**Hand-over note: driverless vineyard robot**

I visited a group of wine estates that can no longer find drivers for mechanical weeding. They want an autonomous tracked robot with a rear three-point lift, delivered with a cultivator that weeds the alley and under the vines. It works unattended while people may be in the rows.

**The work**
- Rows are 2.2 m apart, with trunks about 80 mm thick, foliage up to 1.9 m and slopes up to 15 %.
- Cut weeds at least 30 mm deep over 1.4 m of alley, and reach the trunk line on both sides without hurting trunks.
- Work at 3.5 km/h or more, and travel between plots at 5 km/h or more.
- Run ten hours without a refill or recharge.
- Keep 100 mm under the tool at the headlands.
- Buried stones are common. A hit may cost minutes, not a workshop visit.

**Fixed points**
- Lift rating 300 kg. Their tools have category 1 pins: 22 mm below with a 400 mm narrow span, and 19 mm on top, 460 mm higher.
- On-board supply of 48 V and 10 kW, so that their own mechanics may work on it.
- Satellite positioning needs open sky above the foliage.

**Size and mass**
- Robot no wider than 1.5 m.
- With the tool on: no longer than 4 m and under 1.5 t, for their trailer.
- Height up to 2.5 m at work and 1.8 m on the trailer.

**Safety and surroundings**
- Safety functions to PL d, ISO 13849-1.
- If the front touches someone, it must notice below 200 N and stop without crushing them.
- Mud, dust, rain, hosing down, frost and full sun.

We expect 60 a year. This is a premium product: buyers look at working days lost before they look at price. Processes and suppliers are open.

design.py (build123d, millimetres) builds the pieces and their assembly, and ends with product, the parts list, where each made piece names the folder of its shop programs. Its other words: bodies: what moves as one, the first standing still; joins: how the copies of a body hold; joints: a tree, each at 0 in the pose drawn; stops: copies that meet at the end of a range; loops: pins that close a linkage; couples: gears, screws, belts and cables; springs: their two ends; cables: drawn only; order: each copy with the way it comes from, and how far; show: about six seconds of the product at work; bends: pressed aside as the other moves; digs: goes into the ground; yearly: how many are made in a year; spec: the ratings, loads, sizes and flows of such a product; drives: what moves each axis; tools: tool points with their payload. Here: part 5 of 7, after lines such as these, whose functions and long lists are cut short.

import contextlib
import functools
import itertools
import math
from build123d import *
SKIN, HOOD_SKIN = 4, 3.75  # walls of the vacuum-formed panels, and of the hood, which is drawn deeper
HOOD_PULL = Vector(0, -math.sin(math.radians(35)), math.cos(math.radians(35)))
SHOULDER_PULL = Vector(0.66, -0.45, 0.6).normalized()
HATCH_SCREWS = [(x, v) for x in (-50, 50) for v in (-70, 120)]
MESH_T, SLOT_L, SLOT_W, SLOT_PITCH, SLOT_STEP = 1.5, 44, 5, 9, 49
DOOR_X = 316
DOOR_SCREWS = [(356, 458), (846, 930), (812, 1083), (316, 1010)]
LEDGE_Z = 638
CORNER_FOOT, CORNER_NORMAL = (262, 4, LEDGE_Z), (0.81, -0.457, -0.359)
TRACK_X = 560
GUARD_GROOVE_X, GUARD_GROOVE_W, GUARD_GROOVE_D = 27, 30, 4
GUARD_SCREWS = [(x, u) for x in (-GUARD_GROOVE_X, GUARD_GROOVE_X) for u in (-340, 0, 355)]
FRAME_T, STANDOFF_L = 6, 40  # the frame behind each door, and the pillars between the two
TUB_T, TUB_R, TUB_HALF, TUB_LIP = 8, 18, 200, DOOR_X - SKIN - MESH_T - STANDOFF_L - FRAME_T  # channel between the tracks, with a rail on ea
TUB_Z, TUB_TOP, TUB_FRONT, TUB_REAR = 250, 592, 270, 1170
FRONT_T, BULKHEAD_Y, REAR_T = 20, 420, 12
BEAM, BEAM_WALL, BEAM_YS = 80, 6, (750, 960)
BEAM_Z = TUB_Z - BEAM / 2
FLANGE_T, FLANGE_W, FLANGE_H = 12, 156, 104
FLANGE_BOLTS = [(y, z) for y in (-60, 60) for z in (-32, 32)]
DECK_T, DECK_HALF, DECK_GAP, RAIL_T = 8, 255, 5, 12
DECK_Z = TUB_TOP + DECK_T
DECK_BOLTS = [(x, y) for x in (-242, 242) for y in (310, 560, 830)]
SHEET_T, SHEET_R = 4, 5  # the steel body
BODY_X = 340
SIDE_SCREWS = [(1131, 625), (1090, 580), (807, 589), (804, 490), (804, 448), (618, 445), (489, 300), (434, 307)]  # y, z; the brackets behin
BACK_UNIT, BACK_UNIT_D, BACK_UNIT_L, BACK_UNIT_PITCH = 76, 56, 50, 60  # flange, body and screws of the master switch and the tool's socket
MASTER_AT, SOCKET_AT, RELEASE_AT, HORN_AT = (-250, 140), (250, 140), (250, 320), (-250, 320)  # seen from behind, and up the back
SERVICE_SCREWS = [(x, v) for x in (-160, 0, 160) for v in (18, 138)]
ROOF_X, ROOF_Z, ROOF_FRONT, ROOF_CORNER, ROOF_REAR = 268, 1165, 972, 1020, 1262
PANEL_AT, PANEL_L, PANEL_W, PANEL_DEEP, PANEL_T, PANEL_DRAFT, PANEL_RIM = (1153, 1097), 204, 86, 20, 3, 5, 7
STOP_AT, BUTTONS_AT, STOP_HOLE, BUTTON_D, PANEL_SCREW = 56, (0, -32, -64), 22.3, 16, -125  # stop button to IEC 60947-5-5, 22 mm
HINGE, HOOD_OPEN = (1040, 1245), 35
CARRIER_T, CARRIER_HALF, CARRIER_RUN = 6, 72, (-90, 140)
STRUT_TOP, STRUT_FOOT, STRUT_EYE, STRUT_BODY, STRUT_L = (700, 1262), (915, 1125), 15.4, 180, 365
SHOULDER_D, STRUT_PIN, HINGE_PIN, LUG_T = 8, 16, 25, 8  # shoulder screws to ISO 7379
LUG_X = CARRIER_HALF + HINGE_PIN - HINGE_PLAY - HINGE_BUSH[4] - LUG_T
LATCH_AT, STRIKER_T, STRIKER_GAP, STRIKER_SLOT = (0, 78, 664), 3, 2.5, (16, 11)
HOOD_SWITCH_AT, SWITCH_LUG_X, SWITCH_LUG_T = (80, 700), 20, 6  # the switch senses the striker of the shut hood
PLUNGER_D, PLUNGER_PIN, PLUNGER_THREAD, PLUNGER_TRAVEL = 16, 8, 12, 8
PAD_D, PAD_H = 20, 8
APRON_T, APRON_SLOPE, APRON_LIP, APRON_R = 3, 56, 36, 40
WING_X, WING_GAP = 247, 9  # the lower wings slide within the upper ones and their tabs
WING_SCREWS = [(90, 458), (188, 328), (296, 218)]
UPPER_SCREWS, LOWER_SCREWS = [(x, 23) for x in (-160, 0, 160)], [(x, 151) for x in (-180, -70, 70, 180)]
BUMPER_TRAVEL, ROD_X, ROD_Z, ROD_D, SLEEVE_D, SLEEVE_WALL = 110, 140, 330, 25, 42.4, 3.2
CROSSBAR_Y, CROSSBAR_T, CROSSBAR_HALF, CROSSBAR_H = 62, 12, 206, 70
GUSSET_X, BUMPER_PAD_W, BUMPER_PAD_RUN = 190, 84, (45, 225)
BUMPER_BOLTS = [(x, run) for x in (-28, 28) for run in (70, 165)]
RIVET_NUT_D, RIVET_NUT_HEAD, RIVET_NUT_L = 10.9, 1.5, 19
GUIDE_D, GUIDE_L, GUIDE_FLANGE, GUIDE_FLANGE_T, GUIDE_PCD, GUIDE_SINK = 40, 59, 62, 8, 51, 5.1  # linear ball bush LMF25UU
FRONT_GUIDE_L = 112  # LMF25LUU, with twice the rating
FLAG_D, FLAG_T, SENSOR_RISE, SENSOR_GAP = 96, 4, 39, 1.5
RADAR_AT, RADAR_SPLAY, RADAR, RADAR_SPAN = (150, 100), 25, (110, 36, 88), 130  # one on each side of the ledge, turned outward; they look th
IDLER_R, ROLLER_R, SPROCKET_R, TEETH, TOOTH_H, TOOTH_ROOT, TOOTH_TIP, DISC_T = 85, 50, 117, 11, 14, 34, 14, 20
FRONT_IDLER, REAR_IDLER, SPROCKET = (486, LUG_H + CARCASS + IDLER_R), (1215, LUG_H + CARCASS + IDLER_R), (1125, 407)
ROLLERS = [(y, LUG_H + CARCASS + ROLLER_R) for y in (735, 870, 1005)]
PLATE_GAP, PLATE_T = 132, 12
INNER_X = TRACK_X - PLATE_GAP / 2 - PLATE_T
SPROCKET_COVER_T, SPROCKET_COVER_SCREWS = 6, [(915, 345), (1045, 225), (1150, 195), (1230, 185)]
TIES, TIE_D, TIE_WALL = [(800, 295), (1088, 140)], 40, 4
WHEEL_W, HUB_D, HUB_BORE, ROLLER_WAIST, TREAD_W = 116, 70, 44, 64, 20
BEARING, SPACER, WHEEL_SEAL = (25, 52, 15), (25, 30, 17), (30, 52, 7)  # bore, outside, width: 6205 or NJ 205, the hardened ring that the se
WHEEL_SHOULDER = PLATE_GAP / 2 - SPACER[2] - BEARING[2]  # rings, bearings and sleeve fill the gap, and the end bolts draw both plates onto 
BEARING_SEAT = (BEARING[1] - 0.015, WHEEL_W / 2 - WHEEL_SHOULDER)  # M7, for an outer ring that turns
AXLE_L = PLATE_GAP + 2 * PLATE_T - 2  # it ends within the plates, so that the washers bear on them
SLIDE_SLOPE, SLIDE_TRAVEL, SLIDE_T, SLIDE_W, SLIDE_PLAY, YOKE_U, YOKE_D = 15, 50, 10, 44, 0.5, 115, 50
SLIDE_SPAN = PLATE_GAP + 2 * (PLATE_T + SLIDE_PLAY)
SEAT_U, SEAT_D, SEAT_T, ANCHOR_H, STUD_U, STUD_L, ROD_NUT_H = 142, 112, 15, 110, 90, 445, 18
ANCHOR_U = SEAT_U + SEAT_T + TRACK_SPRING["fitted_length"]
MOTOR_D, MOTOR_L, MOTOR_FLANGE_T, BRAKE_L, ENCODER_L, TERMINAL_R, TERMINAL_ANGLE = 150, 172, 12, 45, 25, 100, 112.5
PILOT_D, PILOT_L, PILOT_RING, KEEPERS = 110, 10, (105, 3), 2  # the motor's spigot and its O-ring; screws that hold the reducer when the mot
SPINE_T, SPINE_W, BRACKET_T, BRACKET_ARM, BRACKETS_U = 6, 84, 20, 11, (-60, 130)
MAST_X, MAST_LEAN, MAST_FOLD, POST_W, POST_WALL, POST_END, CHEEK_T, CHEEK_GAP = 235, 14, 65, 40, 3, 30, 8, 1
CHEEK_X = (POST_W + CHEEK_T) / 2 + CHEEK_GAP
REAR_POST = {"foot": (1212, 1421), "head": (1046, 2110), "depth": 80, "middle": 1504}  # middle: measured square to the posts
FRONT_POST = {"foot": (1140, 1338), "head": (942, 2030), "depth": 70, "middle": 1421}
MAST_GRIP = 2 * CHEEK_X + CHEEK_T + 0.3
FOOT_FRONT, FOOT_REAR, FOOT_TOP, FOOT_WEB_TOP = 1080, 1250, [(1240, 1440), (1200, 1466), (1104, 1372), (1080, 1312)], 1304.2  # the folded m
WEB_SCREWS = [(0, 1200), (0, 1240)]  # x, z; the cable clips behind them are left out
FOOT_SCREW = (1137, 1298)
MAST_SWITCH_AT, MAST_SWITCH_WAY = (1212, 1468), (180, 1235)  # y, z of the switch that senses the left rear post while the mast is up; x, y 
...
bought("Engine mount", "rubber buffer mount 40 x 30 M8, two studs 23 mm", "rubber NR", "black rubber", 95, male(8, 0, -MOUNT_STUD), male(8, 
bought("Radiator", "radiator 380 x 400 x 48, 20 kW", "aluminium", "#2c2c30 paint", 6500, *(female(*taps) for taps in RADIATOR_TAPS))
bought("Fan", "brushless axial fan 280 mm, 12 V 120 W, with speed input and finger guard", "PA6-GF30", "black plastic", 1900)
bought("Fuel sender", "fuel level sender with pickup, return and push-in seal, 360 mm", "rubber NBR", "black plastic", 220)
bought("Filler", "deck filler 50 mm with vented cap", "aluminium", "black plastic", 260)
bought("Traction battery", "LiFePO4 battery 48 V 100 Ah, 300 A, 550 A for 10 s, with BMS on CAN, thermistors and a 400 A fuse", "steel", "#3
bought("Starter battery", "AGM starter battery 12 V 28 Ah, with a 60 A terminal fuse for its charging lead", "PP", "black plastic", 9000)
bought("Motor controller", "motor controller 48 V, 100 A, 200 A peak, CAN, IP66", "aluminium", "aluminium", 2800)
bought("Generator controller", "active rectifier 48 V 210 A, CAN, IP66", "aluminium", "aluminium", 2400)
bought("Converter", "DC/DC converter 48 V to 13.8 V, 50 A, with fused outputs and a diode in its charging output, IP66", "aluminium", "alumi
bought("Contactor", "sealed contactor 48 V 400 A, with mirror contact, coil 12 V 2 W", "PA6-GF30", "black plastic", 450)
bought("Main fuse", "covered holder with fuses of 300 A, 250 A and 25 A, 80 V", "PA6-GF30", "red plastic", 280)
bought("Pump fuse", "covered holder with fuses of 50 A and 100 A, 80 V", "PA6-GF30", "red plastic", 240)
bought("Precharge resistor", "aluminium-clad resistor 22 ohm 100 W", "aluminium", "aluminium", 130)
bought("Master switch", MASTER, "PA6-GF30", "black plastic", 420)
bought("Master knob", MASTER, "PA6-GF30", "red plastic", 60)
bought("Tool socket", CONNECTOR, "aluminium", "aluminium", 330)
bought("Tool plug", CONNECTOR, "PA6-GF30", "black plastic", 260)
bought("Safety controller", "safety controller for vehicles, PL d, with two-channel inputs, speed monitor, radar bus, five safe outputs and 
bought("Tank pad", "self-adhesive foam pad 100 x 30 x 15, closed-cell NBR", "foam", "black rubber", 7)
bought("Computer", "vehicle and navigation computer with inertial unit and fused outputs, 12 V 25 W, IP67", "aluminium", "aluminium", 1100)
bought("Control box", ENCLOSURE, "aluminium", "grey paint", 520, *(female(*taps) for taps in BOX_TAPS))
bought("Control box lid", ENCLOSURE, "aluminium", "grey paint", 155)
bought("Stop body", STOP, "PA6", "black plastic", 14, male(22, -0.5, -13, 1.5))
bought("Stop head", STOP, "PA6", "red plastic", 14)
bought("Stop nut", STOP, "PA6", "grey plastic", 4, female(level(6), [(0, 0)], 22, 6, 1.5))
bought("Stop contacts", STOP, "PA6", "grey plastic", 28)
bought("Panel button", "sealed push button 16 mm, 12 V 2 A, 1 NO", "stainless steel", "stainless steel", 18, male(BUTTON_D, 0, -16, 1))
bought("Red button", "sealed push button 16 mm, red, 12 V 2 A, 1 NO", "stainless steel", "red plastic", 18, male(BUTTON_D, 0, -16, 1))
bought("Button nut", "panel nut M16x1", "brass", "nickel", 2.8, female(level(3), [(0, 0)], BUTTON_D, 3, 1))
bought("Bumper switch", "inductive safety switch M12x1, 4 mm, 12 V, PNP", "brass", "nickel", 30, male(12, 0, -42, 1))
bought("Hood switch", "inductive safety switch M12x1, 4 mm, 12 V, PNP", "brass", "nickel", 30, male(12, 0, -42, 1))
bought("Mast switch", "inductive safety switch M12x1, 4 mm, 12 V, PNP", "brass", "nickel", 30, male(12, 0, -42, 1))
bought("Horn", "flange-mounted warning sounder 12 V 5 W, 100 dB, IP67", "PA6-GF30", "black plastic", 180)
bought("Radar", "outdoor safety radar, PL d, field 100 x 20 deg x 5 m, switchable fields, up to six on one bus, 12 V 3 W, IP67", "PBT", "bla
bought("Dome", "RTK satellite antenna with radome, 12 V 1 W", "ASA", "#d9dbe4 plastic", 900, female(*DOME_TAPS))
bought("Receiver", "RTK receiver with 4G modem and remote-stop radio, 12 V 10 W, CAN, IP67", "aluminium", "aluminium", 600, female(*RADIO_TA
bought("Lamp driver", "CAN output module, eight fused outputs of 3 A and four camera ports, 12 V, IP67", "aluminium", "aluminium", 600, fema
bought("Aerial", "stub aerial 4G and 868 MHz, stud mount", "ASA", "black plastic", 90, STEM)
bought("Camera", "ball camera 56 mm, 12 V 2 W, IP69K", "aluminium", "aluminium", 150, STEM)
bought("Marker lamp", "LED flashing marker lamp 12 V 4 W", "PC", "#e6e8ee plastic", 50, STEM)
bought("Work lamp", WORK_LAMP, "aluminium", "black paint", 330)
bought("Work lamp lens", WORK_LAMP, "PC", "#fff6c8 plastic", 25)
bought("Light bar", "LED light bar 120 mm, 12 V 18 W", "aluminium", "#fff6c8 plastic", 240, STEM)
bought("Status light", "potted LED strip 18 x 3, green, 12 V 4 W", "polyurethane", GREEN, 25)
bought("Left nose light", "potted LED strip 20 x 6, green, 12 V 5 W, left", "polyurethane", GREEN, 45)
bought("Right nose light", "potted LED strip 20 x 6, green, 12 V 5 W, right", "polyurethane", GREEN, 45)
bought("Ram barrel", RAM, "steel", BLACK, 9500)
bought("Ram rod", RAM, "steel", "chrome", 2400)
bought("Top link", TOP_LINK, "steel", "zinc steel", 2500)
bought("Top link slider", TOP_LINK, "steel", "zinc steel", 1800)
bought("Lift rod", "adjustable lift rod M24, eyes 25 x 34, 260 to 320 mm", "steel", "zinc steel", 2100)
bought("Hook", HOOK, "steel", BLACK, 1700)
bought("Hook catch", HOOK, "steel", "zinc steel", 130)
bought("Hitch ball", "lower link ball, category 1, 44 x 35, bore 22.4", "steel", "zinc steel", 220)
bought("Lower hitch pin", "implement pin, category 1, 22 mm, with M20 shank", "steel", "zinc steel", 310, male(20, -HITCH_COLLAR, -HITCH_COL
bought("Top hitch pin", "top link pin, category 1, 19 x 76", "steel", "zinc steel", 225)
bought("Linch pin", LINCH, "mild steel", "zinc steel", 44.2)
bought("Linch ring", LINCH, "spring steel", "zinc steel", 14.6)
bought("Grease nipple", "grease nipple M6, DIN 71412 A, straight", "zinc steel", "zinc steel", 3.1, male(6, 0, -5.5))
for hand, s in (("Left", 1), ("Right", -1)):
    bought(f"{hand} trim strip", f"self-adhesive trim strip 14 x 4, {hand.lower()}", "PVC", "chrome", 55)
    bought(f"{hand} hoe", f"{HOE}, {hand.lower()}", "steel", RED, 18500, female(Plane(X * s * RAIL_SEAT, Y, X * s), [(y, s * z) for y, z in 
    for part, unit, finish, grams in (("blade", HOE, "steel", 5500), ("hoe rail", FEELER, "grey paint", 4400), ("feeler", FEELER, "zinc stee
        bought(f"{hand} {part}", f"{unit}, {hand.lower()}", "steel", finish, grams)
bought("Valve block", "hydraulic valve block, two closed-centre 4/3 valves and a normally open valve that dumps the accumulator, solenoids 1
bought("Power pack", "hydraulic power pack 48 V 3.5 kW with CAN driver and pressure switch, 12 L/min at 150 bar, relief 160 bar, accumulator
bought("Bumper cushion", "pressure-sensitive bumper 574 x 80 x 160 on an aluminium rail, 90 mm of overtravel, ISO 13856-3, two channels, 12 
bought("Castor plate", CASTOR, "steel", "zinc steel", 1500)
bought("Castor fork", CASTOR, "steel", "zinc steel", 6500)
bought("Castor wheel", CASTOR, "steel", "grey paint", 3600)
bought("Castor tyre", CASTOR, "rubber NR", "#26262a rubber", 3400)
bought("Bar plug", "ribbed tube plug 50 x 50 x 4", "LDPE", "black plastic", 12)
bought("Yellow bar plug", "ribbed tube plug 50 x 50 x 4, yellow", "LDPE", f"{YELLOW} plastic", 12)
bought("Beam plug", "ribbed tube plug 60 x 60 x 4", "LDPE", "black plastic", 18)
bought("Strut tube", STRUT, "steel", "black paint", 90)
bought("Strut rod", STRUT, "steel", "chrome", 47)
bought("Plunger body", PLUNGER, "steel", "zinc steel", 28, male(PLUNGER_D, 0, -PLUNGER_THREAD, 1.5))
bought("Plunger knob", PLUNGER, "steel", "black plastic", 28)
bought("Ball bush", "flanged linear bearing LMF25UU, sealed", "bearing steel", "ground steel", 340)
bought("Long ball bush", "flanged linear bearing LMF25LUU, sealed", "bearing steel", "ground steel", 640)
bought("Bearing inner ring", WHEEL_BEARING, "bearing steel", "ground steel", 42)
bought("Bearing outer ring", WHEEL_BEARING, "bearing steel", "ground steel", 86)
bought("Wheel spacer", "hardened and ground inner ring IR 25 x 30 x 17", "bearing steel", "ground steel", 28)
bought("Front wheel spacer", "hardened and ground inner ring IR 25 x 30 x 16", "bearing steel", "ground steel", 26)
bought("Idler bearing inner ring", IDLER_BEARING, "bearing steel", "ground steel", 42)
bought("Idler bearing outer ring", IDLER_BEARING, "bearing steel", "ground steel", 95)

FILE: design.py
bought("Wheel seal", "cassette seal 30 x 52 x 7 for mud, NBR", "rubber NBR", "black rubber", 20)
bought("Mast strut tube", MAST_SPRING, "steel", "black paint", 200)
bought("Mast strut rod", MAST_SPRING, "steel", "chrome", 85)
bought("Latch body", LATCH, "steel", "zinc steel", 52, male(PLUNGER_D, 0, -PLUNGER_THREAD, 1.5))
bought("Latch bolt", LATCH, "steel", "zinc steel", 32)
bought("Release body", RELEASE, "steel", "zinc steel", 40, male(BUTTON_D, 0, -16, 1))
bought("Release knob", RELEASE, "steel", "black plastic", 30)
bought("Bonded nut", "bonding fastener M6, collar 16, perforated foot 38", "stainless steel", "stainless steel", 22, female(level(0), [(0, 0)], 6, 14))
bought("Weld nut", "weld nut M6", "steel", BLACK, 2.5, female(level(5), [(0, 0)], 6, 5))
bought("Cable bush", "push-in cable grommet for a 24 mm hole", "rubber EPDM", "black rubber", 6)
bought("Large grommet", "push-in cable grommet for a 70 mm hole", "rubber EPDM", "black rubber", 20)
bought("Hinge bush", "flanged plastic bush 8 x 10 x 7", "POM", "grey plastic", 0.4)
bought("Mast bush", "flanged plastic bush 16 x 18 x 4", "POM", "grey plastic", 1)
bought("Rock bush", "flanged bronze bush 30 x 34 x 26", "bronze", "bronze", 50)
bought("Link bush", "wrapped PTFE-lined bush 25 x 28 x 30", "bronze", "bronze", 30)
bought("Rivet nut", "blind rivet nut M8, knurled, flat head, sheet 3-5.5, steel", "steel", "zinc steel", 7, female(level(8 - RIVET_NUT_L), [(0, 0)], 8, 8))
bought("Door pillar", f"hexagon pillar M6 x {STANDOFF_L}, male and female", "steel", "zinc steel", 44, male(6, 0, -8), female(level(STANDOFF_L), [(0, 0)], 6, 14))
bought("Strut pin", f"shoulder screw 8 x {STRUT_PIN} M6, ISO 7379", "steel", "blackened steel", 13, male(6, -STRUT_PIN, -STRUT_PIN - 11))
bought("Hinge pin", f"shoulder screw 8 x {HINGE_PIN} M6, ISO 7379", "steel", "blackened steel", 17, male(6, -HINGE_PIN, -HINGE_PIN - 11))
bought("Mast strut pin", f"shoulder screw 8 x {MAST_STRUT_PIN} M6, ISO 7379", "steel", "blackened steel", 11, male(6, -MAST_STRUT_PIN, -MAST_STRUT_PIN - 11))
bought("Washer M12", "large washer M12, ISO 7093", "steel", "zinc steel", 22)
bought("Axle washer", "hardened clamping washer M12, DIN 6340", "steel", "zinc steel", 32)
PIECES["Washer M20"] = {"bought": "ISO7089 M20"}
for d, length, finish, grams in ((6, 10, "blackened", 6), (6, 12, "blackened", 6), (6, 16, "blackened", 7), (8, 12, "zinc", 14)):
    bought(f"Washer screw M{d}x{length}", f"button head screw M{d} x {length} with a captive large washer", "steel", f"{finish} steel", grams, male(d, 0, WASHER[d][1] - length))
for name, standard in {"Pilot ring": f"ORING {PILOT_RING[0]}x{PILOT_RING[1]}", "Tension rod": f"ROD M20x{STUD_L}", "Nut M20": "ISO4032 M20",
                       **{f"Lock nut M{d}": f"ISO10511 M{d}" for d in LOCK_NUT}, "Thin nut M12": "ISO4035 M12", "Switch nut": "ISO4035 M12x1", "Rubber pad": f"FOOT {PAD_D}x{PAD_H}"}.items():
    PIECES[name] = {"bought": standard}

# ---------------------------------------------------------------- order of assembly
PLACES, BODIES, JOINS, ORDER = {}, {"frame": []}, [], []
AT_WORK = {"body": "frame", "steps": ORDER}
HANDS, HERE = {1: "left", -1: "right"}, Location()
FRONT_RADARS = {s: Pos(*mirror_x(RADAR_AT, s), LEDGE_Z) * Rot(0, 0, s * RADAR_SPLAY) for s in SIDES}
REAR_RADARS = [Pos(x, y, AXLE_AT[1] + TOOL_TUBE / 2 + RADAR_PAD_T) * Rot(0, 0, turn) for x, y, turn in TAIL_RADARS]
HOOD_SWITCH = at((LATCH_AT[0] + STRIKER_T / 2 + STRIKER_GAP, *HOOD_SWITCH_AT), -X)
MAST_SWITCH = at((MAST_X - POST_W / 2 - SENSOR_GAP, *MAST_SWITCH_AT), X)


@contextlib.contextmanager
def working(**state):
    before = dict(AT_WORK)
    AT_WORK.update(state)
    yield
    AT_WORK.update(before)


def coming(way, travel):
    """The way that a piece comes from, or the moves from its place outward."""
    return {"path": [list(move) for move in way]} if isinstance(way, list) else {"from": list(Vector(way).normalized()), "travel": travel}


@contextlib.contextmanager
def aside(name, way, travel=None, **state):
    """What is put within is built on the bench, and then fitted as one."""
    with working(steps=[], **state):
        yield
        group = {"group": name, "steps": AT_WORK["steps"]}
    AT_WORK["steps"] += [group, {"put": [f"@{name}"], **coming(way, travel)}]


def copy_of(name, place, body=None):
    PLACES.setdefault(name, []).append(place)
    BODIES.setdefault(body or AT_WORK["body"], []).append(f"{name}-{len(PLACES[name])}")
    return f"{name}-{len(PLACES[name])}"


def fit(copies, way=Z, travel=100):
    AT_WORK["steps"].append({"put": copies, **coming(way, travel)})
    return copies


def put(name, place=HERE, way=Z, travel=100, **joins):
    copy, = fit([copy_of(name, place)], way, travel)
    JOINS.extend([copy, other, kind] for kind, others in joins.items() for other in ([others] if isinstance(others, str) else others))
    return copy


def own_way(place, travel, then):
    """Along the piece's own axis, from +z; then: its further moves to the outside."""
    return ([Plane(place).z_dir * travel, *then], None) if then else (Plane(place).z_dir, travel)


def push(name, place, travel=30, then=(), **joins):
    return put(name, place, *own_way(place, travel, then), **joins)


def screws(kind, d, length, places, then=()):
    name = f"{kind} M{d}x{length}"
    PIECES[name] = {"bought": f"{STANDARD[kind]} M{d}x{length}", **({} if kind == HEX else {"finish": "blackened steel"})}
    return fit([copy_of(name, place) for place in places], *own_way(places[0], length + 5, then))


def washer_screws(d, length, places, then=()):
    """Through plastic or rubber, and at the ends of the mast's pins."""
    fit([copy_of(f"Washer screw M{d}x{length}", place) for place in places], *own_way(places[0], length + 5, then))


def spots(plane, points):
    return [Location(plane) * Pos(*p) for p in points]


def sideways(x, point, s):
    """On the axis through this (y, z), facing the side s."""
    return at((x, *point), X * s)


def end_bolts(places, washer="Washer M12", t=WASHER[12][1], length=20):
    fit([copy_of(washer, place) for place in places], Plane(places[0]).z_dir, 30)
    screws(HEX, 12, length, [place * Pos(0, 0, t) for place in places])


def pivot(pin, x, point, s, grip):
    """A pin with its head at x on the side s, and the washer and bolt at its far end."""
    push(pin, sideways(x, point, s), grip + 5)
    end_bolts([sideways(x - s * grip, point, -s)])


def mast_pivot(point, s, then=()):
    x = s * (MAST_X + CHEEK_X + CHEEK_T / 2)
    push("Mast pin", sideways(x, point, s), MAST_GRIP + 5)
    washer_screws(8, 12, [sideways(x - s * MAST_GRIP, point, -s)], then)


def plunger(place, body):
    return fit([copy_of("Plunger body", place), copy_of("Plunger knob", place, body)], Plane(place).z_dir, 25)


def on_stem(name, place, wall, room=42):
    push(name, place, STEM_L + 5)
    push("Thin nut M12", place * Pos(0, 0, -wall) * Rot(180, 0, 0), room, [Z * 200])


# Bolts are of class 10.9. Every screw that has no lock nut has a locking patch on its thread, which is not drawn
HEX, BUTTON, CAP, SUNK = "Bolt", "Screw", "Cap screw", "Sunk screw"
STANDARD = {HEX: "ISO4017", BUTTON: "ISO7380", CAP: "ISO4762", SUNK: "ISO10642"}


def weld_chassis():
    """MAG-welded in a jig, then coated as one."""
    tub = put("Tub")
    put("Bulkhead", way=Z, travel=350, weld=tub)
    put("Switchgear mount", way=Z, travel=250, weld=tub)
    rails = [put("Deck rail", Pos(0, 0, TUB_TOP - RAIL_T / 2) * Rot(0, 90 - 90 * s, 0), weld=tub) for s in SIDES]
    front, rear = put("Front plate", way=-Y, weld=tub), put("Rear plate", way=Y, weld=tub)
    for y in BEAM_YS:
        beam = put("Cross beam", Pos(0, y, BEAM_Z), -Z, weld=tub)
        for s in SIDES:
            put("Beam flange", Pos(s * (INNER_X - FLANGE_T / 2), y, BEAM_Z), X * s, weld=beam)
    cheeks = [put("Lift cheek", Pos(s * CHEEK_MID, 0, 0), Y, weld=rear) for s in SIDES]
    beam = put("Top beam", Pos(0, *TOP_BEAM), Y, 150, weld=cheeks)
    for s in SIDES:
        put("Top link ear", Pos(s * TOP_MID, *TOP_PIVOT), Y, weld=beam)
        put("Lift ear", Pos(s * FORK_MID, *RAM_PIVOT), Y, weld=rear)
    for s, rail in zip(SIDES, rails):
        put("Door frame", Pos(s * (TUB_LIP + FRAME_T / 2), 0, 0), X * s, weld=rail)
    back = put("Back", way=Z, travel=600, weld=rear)
    with aside("chin", Vector(0, -1, 1), 100):
        chin = put("Chin")
        for plane, points in ((APRON_PLANE, UPPER_SCREWS), (level(LEDGE_Z), [*RADIATOR_BOLTS, *RADAR_BOLTS])):
            for place in spots(plane.offset(-SHEET_T), points):
                push("Weld nut", place * Rot(180, 0, 0), 10, weld=chin)
        for s in SIDES:
            put("Wing tab", Pos(s * (WING_X - APRON_T - SHEET_T / 2), 0, 0), Y, 300, weld=chin)
    JOINS.append([chin, front, "weld"])
    for s, hand in HANDS.items():
        wall = put(f"{hand.title()} side", way=X * s, travel=200, weld=[tub, back])
        put(f"{hand.title()} surround", way=Vector(s, -1, 1), weld=wall)
        put(f"{hand.title()} corner plate", way=mirror_x(CORNER_NORMAL, s), weld=chin)
    put("Latch lug", Pos(LATCH_AT[0] - STRIKER_T / 2 - STRIKER_GAP - PLUNGER_THREAD / 2, 0, 0), weld=chin)
    put("Switch lug", weld=chin)
    put("Neck", weld=chin)
    put("Cowl", weld=back)
    for s in SIDES:
        put("Hinge lug", Pos(s * (LUG_X + LUG_T / 2), 0, 0), Vector(0, -1, 0.5), weld=back)
        feet = [put("Mast foot", Pos(s * MAST_X + x, 0, 0), weld=back) for x in pm(CHEEK_X)]
        put("Foot web", Pos(s * MAST_X, 0, 0), -Y, 40, weld=feet)
    put("Mast switch lug", way=-X, weld="Mast foot-2")


def fit_corners():
    """Each hangs on three screws from behind, in holes that let it grow."""
    for s, hand in HANDS.items():
        out = Vector(mirror_x(CORNER_NORMAL, s)).normalized()
        seats = [at(mirror_x(point, s), -out) for point in CORNER_SPOTS]
        with aside(f"{hand} corner", out, 100):
            corner = put(f"{hand.title()} corner")
            for seat in seats:
                push("Bonded nut", seat, glue=corner)
        for row, then in ((seats[:2], [-X * s * 80, -Z * 500]), (seats[2:], [Y * 30 - X * s * 45, -Z * 500])):
            washer_screws(6, 16, [seat * Pos(0, 0, SHEET_T) for seat in row], then)
        screws(BUTTON, 6, 8, [sideways(s * BODY_X, p, s) for p in SIDE_SCREWS])
        screws(BUTTON, 6, 8, spots(PANEL_PLANES[s], [(PANEL_SCREW, 0)]))


def build_wheel(s, centre, body, idler, way, travel):
    """A sealed cartridge, packed with grease. The front idler is built on its axle; the others go between the plates, and their axles are pushed through, wet with sealant."""
    place, front, bearing = sideways(s * TRACK_X, centre, 1), centre == FRONT_IDLER, "Idler bearing" if idler else "Bearing"
    with aside(body, way, travel):
        with working(body=body):
            hub = push("Idler hub" if idler else "Roller", place)
            rim = push("Idler disc", place, WHEEL_W, weld=hub) if idler else hub
        rings = []
        for end in SIDES:
            seat = sideways(s * TRACK_X + end * WHEEL_SHOULDER, centre, end)
            if rings:
                core = put("Front axle" if front else "Axle sleeve", place, X * end, SLIDE_SPAN)
            inner, outer = fit([copy_of(f"{bearing} inner ring", seat), copy_of(f"{bearing} outer ring", seat, body)], X * end, 50)
            JOINS.append([outer, hub, "press"])
            with working(body=body):
                push("Wheel seal", seat * Pos(0, 0, BEARING_SEAT[1]), press=hub)
            rings += [inner, push("Front wheel spacer" if front else "Wheel spacer", seat * Pos(0, 0, BEARING[2]))]
    if front:
        JOINS.extend([ring, core, "press"] for ring in rings)
    else:
        push("Axle", sideways(s * (TRACK_X - AXLE_L / 2), centre, s), AXLE_L + 10)
    TRACK_WHEELS[s].append((body, centre, rim))


def build_track_unit(s):
    hand, middle, out = HANDS[s], s * TRACK_X, X * s

    def on_slide(u):
        return at((middle, *slide_point(u)), SLIDE_WAY)

    inner = put("Inner plate", Pos(middle - s * (PLATE_GAP + PLATE_T) / 2, 0, 0))
    ties = [put("Track tie", sideways(middle - PLATE_GAP / 2, p, 1), out, weld=inner) for p in TIES]
    ties.append(put("Spring anchor", on_slide(ANCHOR_U), out, weld=inner))
    put("Spring guide", on_slide(SEAT_U + SEAT_T + SLIDE_TRAVEL), out, weld=ties[-1])
    outside = Pos(middle + s * (PLATE_GAP + PLATE_T) / 2, 0, 0)
    outer = put("Outer plate", outside, out, weld=ties)
    guard = Pos(middle, 0, 0) * Location(GUARD_PLANE)
    brackets = [put(f"{end} guard bracket", guard * Pos(0, u, 0) * Rot(0, 0, 90 - 90 * s), -out, 200, weld=inner) for end, u in zip(("Front", "Rear"), BRACKETS_U)]
    push("Guard spine", guard, weld=brackets)

    with aside(f"{hand} tensioner", -SLIDE_WAY, 600, body=f"{hand} tensioner"):
        put("Yoke", at((middle, *slide_point(YOKE_U)), X, SLIDE_WAY))
        push("Tension rod", on_slide(STUD_U + STUD_L), 60)
        push("Spring seat", on_slide(SEAT_U), STUD_L)
        push("Nut M20", on_slide(SEAT_U + SEAT_T), STUD_L)
        push("Track spring", on_slide(SEAT_U + SEAT_T), STUD_L)
    with working(body=f"{hand} tensioner"):
        push("Nut M20", on_slide(ANCHOR_U + PLATE_T), 50)
        push("Lock nut M20", on_slide(ANCHOR_U + PLATE_T + ROD_NUT_H), 45)
        build_wheel(s, FRONT_IDLER, f"{hand} front idler", True, -SLIDE_WAY, 160)
        for end in SIDES:
            put("Slide cover" if end == s else "Slide bar", Pos(middle + end * (SLIDE_SPAN + SLIDE_T) / 2, 0, 0), X * end, 30)
            screws(HEX, 12, 25, [sideways(middle + end * (SLIDE_SPAN / 2 + SLIDE_T), slide_point(u), end) for u in (0, YOKE_U)])
    build_wheel(s, REAR_IDLER, f"{hand} rear idler", True, -Z, 180)
    for k, centre in enumerate(ROLLERS, 1):
        build_wheel(s, centre, f"{hand} roller {k}", False, -Z, 120)
    for end in SIDES:
        end_bolts([sideways(middle + end * (PLATE_GAP / 2 + PLATE_T), p, end) for p in (REAR_IDLER, *ROLLERS)], "Axle washer", AXLE_WASHER[1], 25)
    put("Window plug", outside, out, 30, press=outer)

    drive = Plane((middle, *SPROCKET), Y, out)
    turning = Plane(drive.origin, (0, *polar(1, RUN_NORMALS[1])), out)
    motor = Plane(drive.origin, (0, *polar(1, TERMINAL_ANGLE)), out)
    fit([copy_of("Reducer spindle", Location(drive)), copy_of("Reducer hub", Location(turning), f"{hand} sprocket"), copy_of("Reducer sun", Location(motor), f"{hand} rotor")], out, 200)
    screws(CAP, 10, 25, [sideways(s * INNER_X, p, -s) for p in shifted(KEEPER_HOLES, SPROCKET)])
    with aside(f"{hand} motor", -out, 80):
        fit([copy_of(f"Motor {part}", Location(motor), f"{hand} rotor" if part == "rotor" else None) for part in ("stator", "rotor", "brake", "encoder")])
        push("Pilot ring", Location(motor) * Pos(0, 0, PILOT_END - 5), 60)
    screws(HEX, 10, 40, [sideways(s * (INNER_X - MOTOR_FLANGE_T), p, -s) for p in shifted(DRIVE_HOLES, SPROCKET)], [-out * 250])
    with working(body=f"{hand} sprocket"):
        push("Sprocket", Location(turning), 120)
        screws(HEX, 10, 35, spots(turning.offset(DISC_T / 2), HUB_TAPS[1]))


def fit_tracks():
    for s, hand in HANDS.items():
        push("Large grommet", sideways(s * TUB_HALF, MOTOR_WAY, s), press="Tub-1")
        with aside(f"{hand} track unit", X * s, 350):
            build_track_unit(s)
        screws(HEX, 12, 25, [sideways(s * (INNER_X - FLANGE_T), p, -s) for y in BEAM_YS for p in shifted(FLANGE_BOLTS, (y, BEAM_Z))])
        AT_WORK["steps"].append({"put": [copy_of("Track", Pos(s * TRACK_X, 0, 0))], "in_place": "wound"})
        face = s * (TRACK_X + PLATE_GAP / 2 + PLATE_T)
        put("Sprocket cover", Pos(face + s * SPROCKET_COVER_T / 2, 0, 0), X * s)
        screws(HEX, 8, 16, [sideways(face + s * SPROCKET_COVER_T, p, s) for p in SPROCKET_COVER_SCREWS])
        guard = Pos(s * TRACK_X, 0, 0) * Location(GUARD_PLANE)
        push("Track guard", guard, 160)
        washer_screws(6, 12, spots(Plane(guard).offset(-GUARD_GROOVE_D), GUARD_SCREWS))

def fit_bumper():
    for s in SIDES:
        for name, y, way, length in (("Long ball bush", TUB_FRONT - FRONT_T, -Y, FRONT_GUIDE_L), ("Ball bush", BULKHEAD_Y + TUB_T, Y, GUIDE_L)):
            bush = at((s * ROD_X, y, ROD_Z), way)
            push(name, bush, length)
            screws(CAP, 5, 10, spots(Plane(bush).offset(GUIDE_FLANGE_T - GUIDE_SINK), circle_of(GUIDE_PCD, 4, start=45)), [way * 10, Z * 900] if way.Y > 0 else ())
        put("Bumper switch", at((s * ROD_X, ROD_END - SENSOR_GAP, ROD_Z + SENSOR_RISE), Y), -Y, 20)
        push("Switch nut", at((s * ROD_X, BULKHEAD_Y, ROD_Z + SENSOR_RISE), -Y), 45)
    with working(body="bumper"):
        with aside("bumper", -Y, 450):
            bar = put("Bumper crossbar")
            gussets = [put("Bumper gusset", Pos(x, 0, 0), -Y, weld=bar) for x in pm(GUSSET_X)]
            for s, gusset in zip(SIDES, gussets):
                put("Bumper pad", Pos(s * GUSSET_X, 0, 0), -Y, weld=gusset)
            put("Apron strip", way=APRON_PLANE.z_dir, weld=gussets)
            for x in pm(ROD_X):
                push("Stop sleeve", at((x, ROD_START, ROD_Z), Y), weld=bar)
            for x in pm(ROD_X):
                push("Bumper rod", at((x, ROD_START, ROD_Z), Y), 100)
                screws(HEX, 12, 30, [at((x, CROSSBAR_Y, ROD_Z), -Y)])
                push("Bumper spring", at((x, ROD_START, ROD_Z), Y), 380)
            put("Lower apron", way=APRON_PLANE.z_dir)
            washer_screws(6, 12, spots(LOWER_APRON_PLANE.offset(APRON_T), LOWER_SCREWS))
            bolts = [p for s in SIDES for p in shifted(BUMPER_BOLTS, (s * GUSSET_X, 0))]
            with aside("bumper beam", -BUMPER_BACK.z_dir, 100):
                beam = put("Bumper")
                for place in spots(BUMPER_BACK, bolts):
                    push("Rivet nut", place, crimp=beam)
            for row, rise in ((bolts[::2], [Z * 80]), (bolts[1::2], [])):
                screws(HEX, 8, 25, spots(PAD_PLANE.offset(SHEET_T), row), [*rise, Y * 500])
        for x in pm(ROD_X):
            push("Rod flag", at((x, ROD_END, ROD_Z), Y))
            screws(HEX, 12, 20, [at((x, ROD_END + FLAG_T, ROD_Z), Y)])
    put("Upper apron", way=[Vector(0, -80, 55), Vector(0, -270, 360)])
    for s in SIDES:
        washer_screws(6, 10, [sideways(s * WING_X, p, s) for p in WING_SCREWS])
    washer_screws(6, 16, spots(APRON_PLANE.offset(APRON_T), UPPER_SCREWS))


def finned(name, place, size, length, way):
    put(name, place, way)
    screws(HEX, 6, length, spots(Plane(place).offset(EAR_T), ears(size)), way)


def fit_power():
    floor, out_of_the_nose = TUB_Z + TUB_T, [Z * 100, -Y * 1300]
    for z in (LIFT_WAY_Z, VALVE_WAY_Z):
        push("Cable bush", at((0, TUB_REAR + REAR_T, z), Y), press="Rear plate-1")
    for place in spots(ROOF_PLANE, ROOF_WAYS):
        push("Cable bush", place, 20, press="Back-1")
    for point, parts in ((MASTER_AT, {"Master switch": None, "Master knob": "master switch"}), (SOCKET_AT, {"Tool socket": None}), (HORN_AT, {"Horn": None})):
        place = Location(LOWER_BACK) * Pos(*point)
        fit([copy_of(name, place, body) for name, body in parts.items()], LOWER_BACK.z_dir, BACK_UNIT_L + 10)
        screws(BUTTON, 4, 8, spots(Plane(place).offset(3), BACK_UNIT_SCREWS))
    release = Location(LOWER_BACK) * Pos(*RELEASE_AT)
    fit([copy_of("Release body", release), copy_of("Release knob", release, "hood release")], LOWER_BACK.z_dir, 40)
    put("Button nut", release * Pos(0, 0, -SHEET_T - 3), -LOWER_BACK.z_dir, 30)
    for s in SIDES:
        finned("Motor controller", at((s * CONTROLLER_AT[0], TUB_REAR, CONTROLLER_AT[1]), -Y, Z), CONTROLLER, 16, [-Y * 400, Z * 1000])
    put("Traction battery", Pos(0, 0, floor), [Z * 240, -Y * 200, Z * 900])
    screws(HEX, 8, 16, spots(level(floor + TUB_T), BATTERY_BOLTS), [Z * 430, -Y * 200, Z * 700])
    put("Rubber pad", at((0, TUB_FRONT, floor + 100), -Y), [Y * 20, Z * 900], glue="Front plate-1")
    put("Rubber pad", at((0, BULKHEAD_Y, floor + 100), Y), [-Y * 20, Z * 900], glue="Bulkhead-1")
    with aside("starter battery", -Z, 200):
        put("Battery plate")
        put("Starter battery", Pos(0, STARTER_Y, TUB_Z))
        put("Battery strap", Pos(0, STARTER_Y, TUB_Z), Z, 200)
        screws(HEX, 8, 12, spots(level(TUB_Z + STARTER_STRAP_T), STARTER_BOLTS))
    for name, x in zip(("Main fuse", "Contactor", "Contactor", "Precharge resistor", "Pump fuse"), SWITCHGEAR_XS):
        push(name, at((x, SWITCHGEAR_Y, SWITCHGEAR_Z), -Z, Y), 130)
    screws(HEX, 6, 12, [at((*p, SWITCHGEAR_Z - EAR_T), -Z) for p in SWITCHGEAR_SCREWS], [-Z * 120])
    put("Switchgear plate", way=-Z)
    screws(HEX, 8, 16, [at((*p, TUB_Z - TUB_T), -Z) for bolts in BELLY_BOLTS.values() for p in bolts])
    put("Deck", way=[Z * 100, -Y * 60, Z * 30, -Y * 1240])
    screws(HEX, 8, 20, spots(level(DECK_Z), DECK_BOLTS), out_of_the_nose)
    for place in spots(level(DECK_Z), DECK_WAYS):
        push("Large grommet", place, press="Deck-1")

    with aside("tank and controls", [Z * 8, -Y * 400, Z * 700]):
        tank = put("Tank", Pos(0, TANK_Y, DECK_Z))
        push("Fuel sender", Pos(*SENDER_AT, DECK_Z + TANK_H), TANK_H, press=tank)
        with aside("tank cradle", Z, TANK_H + 60):
            straps = [put("Tank strap", Pos(0, y, DECK_Z)) for y in STRAP_YS]
            shelf, under = put("Shelf", weld=straps), SHELF_Z - SHELF_T
            stops = [put("Tank stop", Pos(0, TANK_Y + s * (TANK_L / 2 + TANK_PLAY + TANK_STOP_T / 2), under), -Z, weld=shelf) for s in SIDES]
            for s, tab in zip(SIDES, stops):
                push("Tank pad", at((0, TANK_Y + s * (TANK_L / 2 + TANK_PLAY), under - TANK_STOP_DROP), -Y * s, Z), glue=tab)
                for y, strap in zip(STRAP_YS, straps):
                    push("Tank pad", at((s * TANK_HALF / 2, y, under - STRAP_T), -Z), glue=strap)
                    push("Tank pad", at((s * (TANK_HALF + TANK_PLAY), y, under - TANK_STOP_DROP), -X * s, Z), glue=strap)
        finned("Computer", Pos(*COMPUTER_AT, SHELF_Z), COMPUTER, 12, [Z * 100])
        finned("Safety controller", Pos(*GUARDIAN_AT, SHELF_Z), COMPUTER, 12, [Z * 100])
        box = Pos(*BOX_AT, SHELF_Z)
        put("Control box", box)
        screws(HEX, 6, 12, spots(Plane(box).offset(EAR_T), BOX_FEET))
        put("Safety board", box * Pos(0, 0, BOARD_RISE))
        screws(BUTTON, 3, 8, spots(Plane(box).offset(BOARD_RISE + BOARD[2]), BOARD_SCREWS))
        put("Control box lid", box * Pos(0, 0, BOX[2]))
        screws(BUTTON, 4, 12, spots(Plane(box).offset(BOX[2] + BOX_WALL), BOX_SCREWS))
    screws(HEX, 8, 25, spots(level(DECK_Z + STRAP_T), STRAP_BOLTS), out_of_the_nose)
    put("Service cover", way=UPPER_BACK.z_dir)
    screws(BUTTON, 4, 8, spots(UPPER_BACK.offset(3), SERVICE_SCREWS))
    filler = Location(ROOF_PLANE) * Pos(FILLER_X, FILLER_Y - ROOF_CORNER)
    push("Filler", filler)
    screws(BUTTON, 4, 8, spots(Plane(filler).offset(3), circle_of(FILLER_D + 26, 3)))

    for s, name in zip(SIDES, ("Converter", "Generator controller")):
        finned(name, at((s * TUB_LIP, *CONVERTER_AT), -X * s, Z), CONVERTER, 12, [-X * s * 100, Z * 700])
    for x, y in MOUNTS:
        push("Engine mount", Pos(x, y, DECK_Z))
    with aside("generator set", Z, 750):
        put("Engine")
        generator = at((0, BELL_Y, CRANK_Z), Y)
        push("Generator", generator)
        screws(HEX, 10, 30, spots(BELL_TAPS[0].offset(12), BELL_TAPS[1]))
        for name, (plane, points, *_) in zip(("Silencer", "Air filter"), MANIFOLD_TAPS):
            push(name, Location(plane) * Pos(CAN_Y, 0))
            screws(HEX, 8, 20, spots(plane.offset(8), points))
    fit([copy_of("Lock nut M8", place) for place in spots(level(DECK_Z + MOUNT_H + ENGINE_FOOT_T), MOUNTS)], [Z * 40, Y * 39, Z * 700])
    with aside("exhaust hose", [Y * 18, Z * 100, -X * 55, -Y * 100, Z * 900]):
        hose = put("Exhaust hose", clamp="Silencer-1")
        for end, way, screw_side in ((FLEX_WAY[0], Y, Z), (FLEX_WAY[-1], Z, -Y)):
            put("Exhaust clamp", at(Vector(end) + way * 2, way, screw_side), -way, 30, clamp=hose)
    with aside("tail pipe", [-Z * 175, -Y * 75, -Z * 600]):
        pipe = put("Tail pipe", Pos(*PIPE_AT, PIPE_TOP) * Rot(180, 0, 0), clamp=hose)
        put("Pipe flange", way=Z, travel=160, weld=pipe)
    screws(BUTTON, 6, 8, spots(SILL_PLANE.offset(SHEET_T), PIPE_FLANGE_SCREWS))
    with aside("cooler", Z, 600):
        put("Radiator")
        with aside("shroud", Y, 60):
            shroud = put("Shroud")
            for place in spots(FAN_PLANE.offset(-SHROUD_T), FAN_SCREWS):
                push("Weld nut", place * Rot(180, 0, 0), 70, weld=shroud)
            push("Fan", Location(FAN_PLANE))
            screws(HEX, 6, 16, spots(FAN_PLANE.offset(EAR_T), FAN_SCREWS))
        with aside("baffle", -Y, 30):
            baffle = put("Baffle")
            put("Baffle seal", way=-Y, glue=baffle)
            for place in spots(across(RADIATOR_Y - SHROUD_T), BAFFLE_WAYS):
                push("Cable bush", place, press=baffle)
        for plane, points, *_ in RADIATOR_TAPS:
            screws(HEX, 6, 12, spots(plane.offset(SHROUD_T), points))
    screws(HEX, 6, 16, spots(level(LEDGE_Z + EAR_T), RADIATOR_BOLTS))
    for s in SIDES:
        put("Radar", FRONT_RADARS[s])
    screws(HEX, 6, 16, spots(level(LEDGE_Z + EAR_T), RADAR_BOLTS))
    for s, hand in HANDS.items():
        floor = PANEL_PLANES[s].offset(-PANEL_DEEP)
        with aside(f"{hand} control panel", floor.z_dir, 90):
            pan = push("Control pan", Location(PANEL_PLANES[s]))
            stop = Location(floor) * Pos(STOP_AT, 0)
            fit([copy_of("Stop body", stop), copy_of("Stop head", stop, f"{hand} stop button")], floor.z_dir, 40)
            put("Stop nut", stop * Pos(0, 0, -PANEL_T - 6), -floor.z_dir, 20)
            put("Stop contacts", stop, -floor.z_dir, 20)
            for name, place in zip(("Panel button", "Red button", "Panel button"), spots(floor, [(x, 0) for x in BUTTONS_AT])):
                push(name, place, 55)
                put("Button nut", place * Pos(0, 0, -PANEL_T - 3), -floor.z_dir, 30)
        JOINS.append([pan, f"{hand.title()} side-1", "glue"])


def build_head():
    """TIG-welded, coated, then fitted out and wired on the bench."""
    band = put("Head band")
    floor, rim = put("Head floor", way=-Z, weld=band), put("Head rim", weld=band)
    bulkhead = put("Head bulkhead", way=Y, weld=[floor, rim])
    shelf = put("Head shelf", way=Y, weld=bulkhead)
    cheeks = [put("Inner head cheek", Pos(s * (MAST_X - CHEEK_X), 0, 0), X * s, weld=[bulkhead, shelf]) for s in SIDES]
    put("Head back", way=Y, weld=[shelf, *cheeks])
    for s in SIDES:
        put("Outer head cheek", Pos(s * (MAST_X + CHEEK_X), 0, 0), X * s, weld=[band, bulkhead])
    for x, z in mirrored([HEAD_WAY]):
        push("Cable bush", at((x, HEAD_BACK[1] + HEAD_WALL_T, z), Y), 20, press=bulkhead)
    with aside("light bar", Z, 130):
        pocket = put("Light pocket", POCKET_PLACE)
        on_stem("Light bar", POCKET_PLACE * LIGHT_BAR_PLACE, HEAD_T, STEM_L)
    JOINS.append([pocket, floor, "glue"])
    on_stem("Camera", at((0, HEAD_NOSE[1], CAMERA_Z), -Y), HEAD_T)
    on_stem("Camera", at((0, HEAD_REAR_Y + HEAD_WALL_T, REAR_CAMERA_Z), Y, -X), HEAD_WALL_T)
    screws(BUTTON, 4, 8, [at(FLOOR_PLANE.from_local_coords((x, floor_run(y))), -FLOOR_PLANE.z_dir) for x, y in FLOOR_SCREWS])
    for s in SIDES:
        on_stem("Camera", at(band_plane(s, CAMERA_Y, CAMERA_Z).origin, mirror_x(tuple(BAND_OUT), s), Y * s), HEAD_T)
        on_stem("Marker lamp", Location(band_plane(s, *MARKER_AT)), HEAD_T)
        on_stem("Aerial", at((*mirror_x(AERIAL_AT, s), HEAD_SHELF_Z), -Z), HEAD_T)
        lamp = band_plane(s, *LAMP_AT)
        fit([copy_of("Work lamp", Location(lamp)), copy_of("Work lamp lens", Location(lamp))], lamp.z_dir, 60)
        ends = [(x, 0) for x in pm(LAMP_L / 2 + 8)]
        screws(BUTTON, 4, 12, spots(lamp.offset(2), ends))
        fit([copy_of("Lock nut M4", place) for place in spots(lamp.offset(-HEAD_T).reverse(), ends)], [-lamp.z_dir * 42, Z * 200])
        put("Status light", Pos(0, 0, STATUS_Z) * Rot(0, 90 - 90 * s, 0), Vector(s, -1, 0), 40, glue=band)
    for name, (x, y) in zip(("Receiver", "Lamp driver"), RADIOS_AT):
        place = Location(FLOOR_PLANE) * Pos(x, floor_run(y), HEAD_T)
        put(name, place, Z, 130)
        screws(BUTTON, 5, 12, spots(Plane(place).offset(-HEAD_T).reverse(), RADIO_SCREWS))
    with aside("head lid", Z, 40):
        put("Head lid")
        put("Dome", Pos(0, DOME_Y, HEAD_TOP + HEAD_T))
        screws(BUTTON, 6, 12, spots(Plane((0, DOME_Y, HEAD_TOP), X, -Z), DOME_TAPS[1]))
    screws(BUTTON, 5, 12, spots(level(HEAD_TOP + HEAD_T), LID_SCREWS))


def fit_mast():
    """The gas springs hold the mast up. For transport both plungers are turned to rest and the head is pulled down, with about 70 N; they then lock it folded."""
    strut = Vector(0, *TONGUE) - Vector(0, *REAR_POST["head"])
    for (s, hand), (end, sizes) in itertools.product(HANDS.items(), (("front", FRONT_POST), ("rear", REAR_POST))):
        x, body = s * MAST_X, f"{hand} {end} post"
        with aside(body, POST_WAY, 220 if end == "front" else 800, body=body):
            tube = put(f"{end.title()} post", Pos(x, 0, 0))
            if end == "front":
                put("Strut tongue", Pos(x + TONGUE_X, 0, 0), POST_BACK, weld=tube)
            else:
                for name, t, face in (("Outer post cover", OUTER_COVER_T, s), ("Inner post cover", INNER_COVER_T, -s)):
                    pad = put("Lock pad", Pos(x + face * (POST_W + TAB_PAD_T) / 2, 0, 0), X * face, weld=tube)
                    cover = put(name, Pos(x + face * ((POST_W + t) / 2 + TAB_PAD_T), 0, 0), X * face, weld=pad)
                put("Lock tab", Pos(x - s * TAB_X, 0, 0), -X * s, weld=cover)
                put("Rubber pad", at((x, *post_point(sizes["middle"] - sizes["depth"] / 2, BUFFER_W)), POST_BACK), -POST_BACK, 20, glue=tube)
            for point, face in itertools.product((sizes["foot"], sizes["head"]), SIDES):
                push("Mast bush", sideways(x + face * POST_W / 2, point, face), press=tube)
        mast_pivot(sizes["foot"], s)
        if end == "front":
            fit([copy_of(f"Mast strut {part}", at((x + MAST_STRUT_X, *point), strut), f"{hand} mast strut {part}") for part, point in (("tube", REAR_POST["head"]), ("rod", TONGUE))], -X, 60)
            with working(body=body):
                push("Mast strut pin", sideways(x + MAST_STRUT_X - MAST_STRUT_PIN / 2, TONGUE, -1))
    with working(body="head"):
        with aside("head", Z, 200):
            build_head()
        for s, sizes in itertools.product(SIDES, (FRONT_POST, REAR_POST)):
            mast_pivot(sizes["head"], s, [-Z * 300])
    for s, hand in HANDS.items():
        with working(body=f"{hand} rear post"):
            plunger(sideways(s * (MAST_X - TAB_X - TAB_T / 2), LOCK, -s), f"{hand} mast lock")
        for face in SIDES:
            screws(BUTTON, 8, 8, [sideways(s * MAST_X + face * (CHEEK_X + CHEEK_T / 2), FOOT_SCREW, face)])
        screws(BUTTON, 6, 8, spots(across(FOOT_FRONT), shifted(WEB_SCREWS, (s * MAST_X, 0))))
    put("Mast switch", MAST_SWITCH, -X, 25)
    push("Switch nut", sideways(MAST_X - CHEEK_X - CHEEK_T / 2 - SWITCH_LUG_T, MAST_SWITCH_AT, -1), 45)


def fit_hood():
    put("Rubber pad", at((*LATCH_AT[:2], LEDGE_Z), -Z), [-Y * 28, Z * 200], glue="Chin-1")
    _, bolt = fit([copy_of("Latch body", LATCH_PLACE), copy_of("Latch bolt", LATCH_PLACE, "hood latch")], -X, 25)
    put("Hood switch", HOOD_SWITCH, X, 25)
    push("Switch nut", sideways(SWITCH_LUG_X + SWITCH_LUG_T, HOOD_SWITCH_AT, 1), 35)
    strut = Vector(0, *STRUT_FOOT) - Vector(0, *STRUT_TOP)
    for n, (s, hand) in enumerate(HANDS.items(), 1):
        push("Hinge bush", sideways(s * (LUG_X + LUG_T), HINGE, s), press=f"Hinge lug-{n}")
        x = s * (CARRIER_HALF + LUG_X) / 2
        fit([copy_of("Strut tube", at((x, *STRUT_TOP), strut), f"{hand} strut tube"), copy_of("Strut rod", at((x, *STRUT_FOOT), strut), f"{hand} strut rod")], Z, 300)
        push("Strut pin", sideways(s * (LUG_X - STRUT_PIN), STRUT_FOOT, -s), 30, [Z * 300])
    with working(body="hood"):
        with aside("hood", HOOD_PULL, 500):
            hood = put("Hood")
            grille = put("Nose grille", way=Vector(0, 1, -0.5), travel=200, glue=hood)
            for seat in spots(STRIKER_PLANE, STRIKER_SCREWS):
                push("Bonded nut", seat, glue=grille)
            with aside("striker", STRIKER_PLANE.z_dir, 100):
                put("Striker", Pos(LATCH_AT[0], 0, 0), Y, weld=put("Striker foot"))
            washer_screws(6, 16, spots(STRIKER_PLANE.offset(SHEET_T), STRIKER_SCREWS))
            for s, hand in HANDS.items():
                for name in ("shoulder", "nose light", "trim strip"):
                    put(f"{hand.title()} {name}", way=mirror_x(tuple(SHOULDER_PULL), s), glue=hood)
            put("Hood carrier", way=-Z, travel=200)
            put("Hatch")
            screws(BUTTON, 6, 16, spots(HATCH_PLANE.offset(3), HATCH_SCREWS))
        ORDER[-1]["aside"] = {bolt: list(-X * PLUNGER_TRAVEL)}
        for s in SIDES:
            push("Strut pin", sideways(s * (CARRIER_HALF + STRUT_PIN), STRUT_TOP, s), 30, [-Z * 110, X * s * 400])
            push("Hinge pin", sideways(s * (CARRIER_HALF + HINGE_PIN), HINGE, s), 38)


def fit_doors():
    for s, hand in HANDS.items():
        fit([copy_of("Door pillar", sideways(s * (TUB_LIP + FRAME_T), p, s)) for p in DOOR_SCREWS], X * s, 20)
        put("Door grille", Pos(s * (DOOR_X - SKIN - MESH_T / 2) - MESH_T / 2, 0, 0), X * s, 200)
        put(f"{hand.title()} door", way=X * s, travel=200)
        washer_screws(6, 16, [sideways(s * DOOR_X, p, s) for p in DOOR_SCREWS])


def crush_tubes(name, tube, places):
    JOINS.extend([copy, tube, "weld"] for copy in fit([copy_of(name, place) for place in places], Plane(places[0]).z_dir, TOOL_TUBE + 5))


def bolted(length, places, grip, then=(), d=12):
    """Bolts with their heads at these places, and a lock nut on each."""
    screws(HEX, d, length, places)
    nuts = [place * Pos(0, 0, -grip) * Rot(180, 0, 0) for place in places]
    fit([copy_of(f"Lock nut M{d}", place) for place in nuts], *own_way(nuts[0], length - grip + 2, then))


def linch_pin(x, point, s, d):
    """Down through the pin of diameter d, whose free end is on the side s; its ring then snaps down over that end."""
    place, body = at((x, point[0], point[1] + d / 2), Z, -Y * s), f"linch ring {len(LINCH_RINGS) + 1}"
    swing = {"at": list(place.position + Z * LINCH_PIN_TALL / 2), "axis": list(-Y * s)}
    push("Linch pin", place, LINCH_PIN_L + 10)
    fit([copy_of("Linch ring", place, body)])
    AT_WORK["steps"][-1]["turn"] = {**swing, "angle": 150}
    LINCH_RINGS.append({"name": body, "type": "hinge", "on": AT_WORK["body"], "moves": body, **swing, "range": [0, 170]})


def top_pin(point):
    x = TOP_GAP / 2 + FORK_T
    push("Top hitch pin", sideways(x, point, 1), TOP_PIN_HOLE + PIN_END + 5)
    push("Washer M20", sideways(-x, point, -1), 35)
    linch_pin(x - TOP_PIN_HOLE, point, -1, TOP_PIN)


def build_tool_frame():
    beam, underside = put("Tool beam"), level(TOOL_TOP - TOOL_TUBE)
    crush_tubes("Beam crush tube", beam, spots(underside, BEAM_HOLES))
    post = put("Tool post", at((0, TOOL_Y, (TOOL_TOP + TOOL_POST_TOP) / 2), Y, Z), weld=beam)
    headstock = put("Headstock plate", way=-Y, weld=post)
    for s in SIDES:
        put("Top hitch plate", Pos(s * TOP_MID, 0, 0), -Y, weld=headstock)
        put("Hitch plate", Pos(s * (HITCH_HALF - HITCH_COLLAR - LINK_T / 2), 0, 0), -Y, weld=beam)
        drop = put("Drop plate", Pos(0, TOOL_Y - (TOOL_TUBE + DROP_T) / 2, 0) * Rot(0, 0, 90 - 90 * s), -Y, weld=beam)
        put("Tool bumper", Pos(s * TOOL_BUMPER_X, *BUMPER_SEAT), -Z, weld=drop)
    push("Beam plug", Pos(0, TOOL_Y, TOOL_POST_TOP), press=post)
    for s in SIDES:
        push("Beam plug", sideways(s * TOOL_HALF, (TOOL_Y, TOOL_Z), s), press=beam)
        cushion = Pos(s * TOOL_BUMPER_X, *BUMPER_SEAT)
        put("Bumper cushion", cushion, -Y)
        screws(HEX, 8, 25, [cushion * place for place in spots(CUSHION_TAPS[0].offset(TOOL_BUMPER_T), CUSHION_BOLTS)])
        push("Lower hitch pin", sideways(s * HITCH_HALF, HITCH_LOW, s), 60)
        push("Lock nut M20", sideways(s * (HITCH_HALF - HITCH_COLLAR - LINK_T), HITCH_LOW, -s), 35)
        push("Hitch ball", sideways(s * LINK_MID, HITCH_LOW, s), 70)
        linch_pin(s * (HITCH_HALF + LOW_PIN_HOLE), HITCH_LOW, s, LOW_PIN)
    for x in BAR_XS:
        with aside(f"tool bar at {x}", Z, 100):
            outer = abs(x) == OUTER_BAR_X
            bar = put("Outer tool bar" if outer else "Inner tool bar", Pos(x, 0, 0))
            crush_tubes("Bar crush tube", bar, spots(level(TOOL_TOP), shifted(BAR_HOLES, (x, 0))))
            if outer:
                crush_tubes("Bar crush tube", bar, spots(side(x - BAR / 2), HOE_BOLTS))
        push("Yellow bar plug", at((x, BAR_Y, BAR_Z), -Y), press=bar)
        push("Yellow bar plug", at((x, BAR_Y + BAR_L, BAR_Z), Y), press=bar)
    with aside("tail frame", Y, 200):
        tail = put("Tail beam")
        crush_tubes("Beam crush tube", tail, spots(underside, TAIL_HOLES))
        posts = [put("Arch post", at((x, TAIL_Y, (TOOL_TOP + ARCH_TOP) / 2), Y, Z), weld=tail) for x in pm(ARCH_X)]
        put("Arch", way=Y, weld=posts)
        for s, tube in zip(SIDES, posts):
            put("Tail arm", Pos(s * TAIL_ARM_X, 0, 0), Y, weld=tail)
            push("Bar plug", Pos(s * ARCH_X, TAIL_Y, ARCH_TOP), press=tube)
            push("Beam plug", sideways(s * (OUTER_BAR_X + 45), (TAIL_Y, TOOL_Z), s), press=tail)
    bolted(130, spots(level(BAR_Z + BAR / 2), bar_bolts(BAR_XS, [TOOL_Y])), BAR + TOOL_TUBE)
    bolted(130, [at((*p, TOOL_TOP - TOOL_TUBE), -Z) for p in TAIL_HOLES], BAR + TOOL_TUBE)

def build_tool():
    """Semi-mounted: the lower links carry its front, and two castors its tail, so that it follows the ground and props the robot."""
    build_tool_frame()
    for k, (x, way, station, lap) in enumerate(TINES, 1):
        y, shank, drop = STATIONS[station], x + way * (BAR + TINE_T) / 2, REAR_TINE_DROP * station / 2
        with aside(f"tine {k}", -Z, 700):
            foot = Pos(shank + lap * TINE_T, y, -drop)
            put("Tine", Pos(shank, y, -drop))
            put("Tine foot", foot, X * lap)
            for d, length, z in ((12, 60, FOOT_PIVOT_Z), (6, 50, SHEAR_Z)):
                bolted(length, [sideways(shank - lap * TINE_T / 2, (y, z - drop), -lap)], 2 * TINE_T, d=d)
            put("Sweep" if station and abs(x) < OUTER_BAR_X else "Share", foot * Location(SHARE_PLANE), -Z)
            screws(SUNK, 8, 20, [foot * place * Rot(180, 0, 0) for place in spots(SHARE_PLANE, SHARE_SCREWS)])
        clamps = [shank + way * (TINE_T + CLAMP_T) / 2, x - way * (BAR + CLAMP_T) / 2]
        for middle in clamps:
            put("Tine clamp", Pos(middle, y, BAR_Z), Z, 260)
        head = math.copysign(1, x * (abs(x) - (INNER_BAR_X + OUTER_BAR_X) / 2))  # the nuts lie between the bars
        face = head * (max(head * middle for middle in clamps) + CLAMP_T / 2)
        bolted(120, [sideways(face, p, head) for p in shifted(CLAMP_BOLTS, (y, BAR_Z))], BAR + TINE_T + 2 * CLAMP_T)
    for s, hand in HANDS.items():
        fit([copy_of(f"{hand.title()} hoe", HERE), copy_of(f"{hand.title()} blade", HERE, f"{hand} blade")], X * s, 100)
        bolted(100, [sideways(s * (OUTER_BAR_X + BAR / 2 + TINE_T + CLAMP_T), p, s) for p in HOE_BOLTS], BAR + TINE_T + CLAMP_T)
        fit([copy_of(f"{hand.title()} hoe rail", HERE), copy_of(f"{hand.title()} feeler", HERE, f"{hand} feeler")], X * s, 100)
        screws(HEX, 8, 25, [sideways(s * (RAIL_SEAT + HOE_RAIL_T), p, s) for p in RAIL_BOLTS])
    for name, x in (("Valve block", VALVE_X), ("Power pack", PACK_X)):
        unit = Pos(x, TOOL_Y, TOOL_TOP)
        push(name, unit)
        screws(HEX, 12, 80, spots(Plane(unit).offset(-TOOL_TUBE).reverse(), VALVE_TAPS[1]))
    with aside("gauge wheels", Y, 200):
        beam = put("Axle beam", Pos(0, *AXLE_AT))
        for s in SIDES:
            put("Tail ear", Pos(s * (TAIL_ARM_X + LINK_T), 0, 0), -Y, weld=beam)
            put("Castor pad", Pos(s * CASTOR_X, AXLE_AT[0], CASTOR_Z), -Z, weld=beam)
        for place in REAR_RADARS:
            put("Radar pad", place * Pos(0, 0, -RADAR_PAD_T), weld=beam)
        for place in REAR_RADARS:
            put("Radar", place)
            screws(HEX, 6, 12, spots(Plane(place).offset(EAR_T), RADAR_HOLES))
        for s, hand in HANDS.items():
            push("Beam plug", sideways(s * AXLE_HALF, AXLE_AT, s), press=beam)
            castor = Pos(s * CASTOR_X, AXLE_AT[0], CASTOR_Z)
            fit([copy_of("Castor plate", castor), copy_of("Castor fork", castor, f"{hand} castor"),
                 *(copy_of(f"Castor {part}", castor * at(CASTOR_HUB, X), f"{hand} gauge wheel") for part in ("wheel", "tyre"))], -Z, 100)
            for row, way in ((CASTOR_BOLTS[::2], -Y), (CASTOR_BOLTS[1::2], Y)):
                bolted(35, spots(Plane(castor).offset(CASTOR_PAD_T), row), CASTOR_PAD_T + CASTOR_PLATE[2], [way * 400])
    for s in SIDES:
        bolted(50, [sideways(s * (TAIL_ARM_X - LINK_T / 2), p, -s) for p in DEPTH_BOLTS], 2 * LINK_T)


def fit_lift():
    fork = FORK_GAP / 2 + FORK_T
    with aside("rock shaft", Y, 200, body="rock shaft"):
        tube = push("Rock tube", at((0, *ROCK), X, Z))
        for name, x in (("Lift crank", FORK_MID), ("Lift arm", ARM_MID)):
            for s in SIDES:
                put(name, Pos(s * x, 0, 0), X * s, 200, weld=tube)
        for s in SIDES:
            push("Rock bush", sideways(s * ROCK_HALF, ROCK, s), press=tube)
        push("Grease nipple", at((0, ROCK[0], ROCK[1] + ROCK_TUBE / 2)))
    push("Rock pin", sideways(-ROCK_PIN_L / 2, ROCK, 1), ROCK_PIN_L + 5)
    for s in SIDES:
        end_bolts([sideways(s * ROCK_PIN_L / 2, ROCK, s)])
    ram = at((0, *RAM_PIVOT), RAM_WAY)
    fit([copy_of("Ram barrel", ram, "ram barrel"), copy_of("Ram rod", ram, "ram rod")], Vector(0, 1, -0.3), 200)
    pivot("Fork pin", -fork, RAM_PIVOT, -1, FORK_GRIP)
    with working(body="rock shaft"):
        pivot("Fork pin", -fork, CRANK_TIP, -1, FORK_GRIP)
    with aside("lower links", Y, 400, body="lower links"):
        brace, hubs, catches = push("Link brace", sideways(LINK_T / 2 - LINK_MID, BRACE_AT, 1)), [], []
        for s, hand in HANDS.items():
            link, hook = put("Lower link", Pos(s * LINK_MID, 0, 0), X * s, weld=brace), Pos(s * LINK_MID, *HITCH_LOW)
            hubs.append(push("Link hub", sideways(s * (LINK_MID - EYE_W / 2), LINK_PIVOT, s), 40, weld=link))
            jaw, catch = fit([copy_of("Hook", hook), copy_of("Hook catch", hook, f"{hand} hook catch")], Y, 100)
            JOINS.append([jaw, link, "weld"])
            catches.append(catch)
        for s, hub in zip(SIDES, hubs):
            push("Link bush", sideways(s * (LINK_MID + LINK_BUSH[2] / 2), LINK_PIVOT, s), 40, press=hub)
    for s, hand in HANDS.items():
        pivot("Link pin", s * (LINK_MID + EYE_W / 2), LINK_PIVOT, s, LINK_GRIP)
        with working(body=f"{hand} lift rod"):
            put("Lift rod", at((s * CHEEK_MID, *ROD_POINT), Vector(0, *ARM_TIP) - Vector(0, *ROD_POINT)), Z, 400)
        with working(body="rock shaft"):
            pivot("Link pin", s * (CHEEK_MID + EYE_W / 2), ARM_TIP, s, LINK_GRIP)
        with working(body="lower links"):
            pivot("Link pin", s * (LINK_MID + LINK_T / 2), ROD_POINT, s, LINK_GRIP)
    with working(body="tool"):
        with aside("cultivator", [Z * 90, Y * 300]):
            build_tool()
        ORDER[-1]["aside"] = {catch: list(-Y * CATCH_TRAVEL) for catch in catches}
    link = at((0, *TOP_PIVOT), TOP_WAY)
    fit([copy_of("Top link", link, "top link"), copy_of("Top link slider", link, "top link slider")])
    top_pin(TOP_PIVOT)
    with working(body="tool"):
        top_pin(HITCH_TOP)
    push("Tool plug", Location(LOWER_BACK) * Pos(*SOCKET_AT))
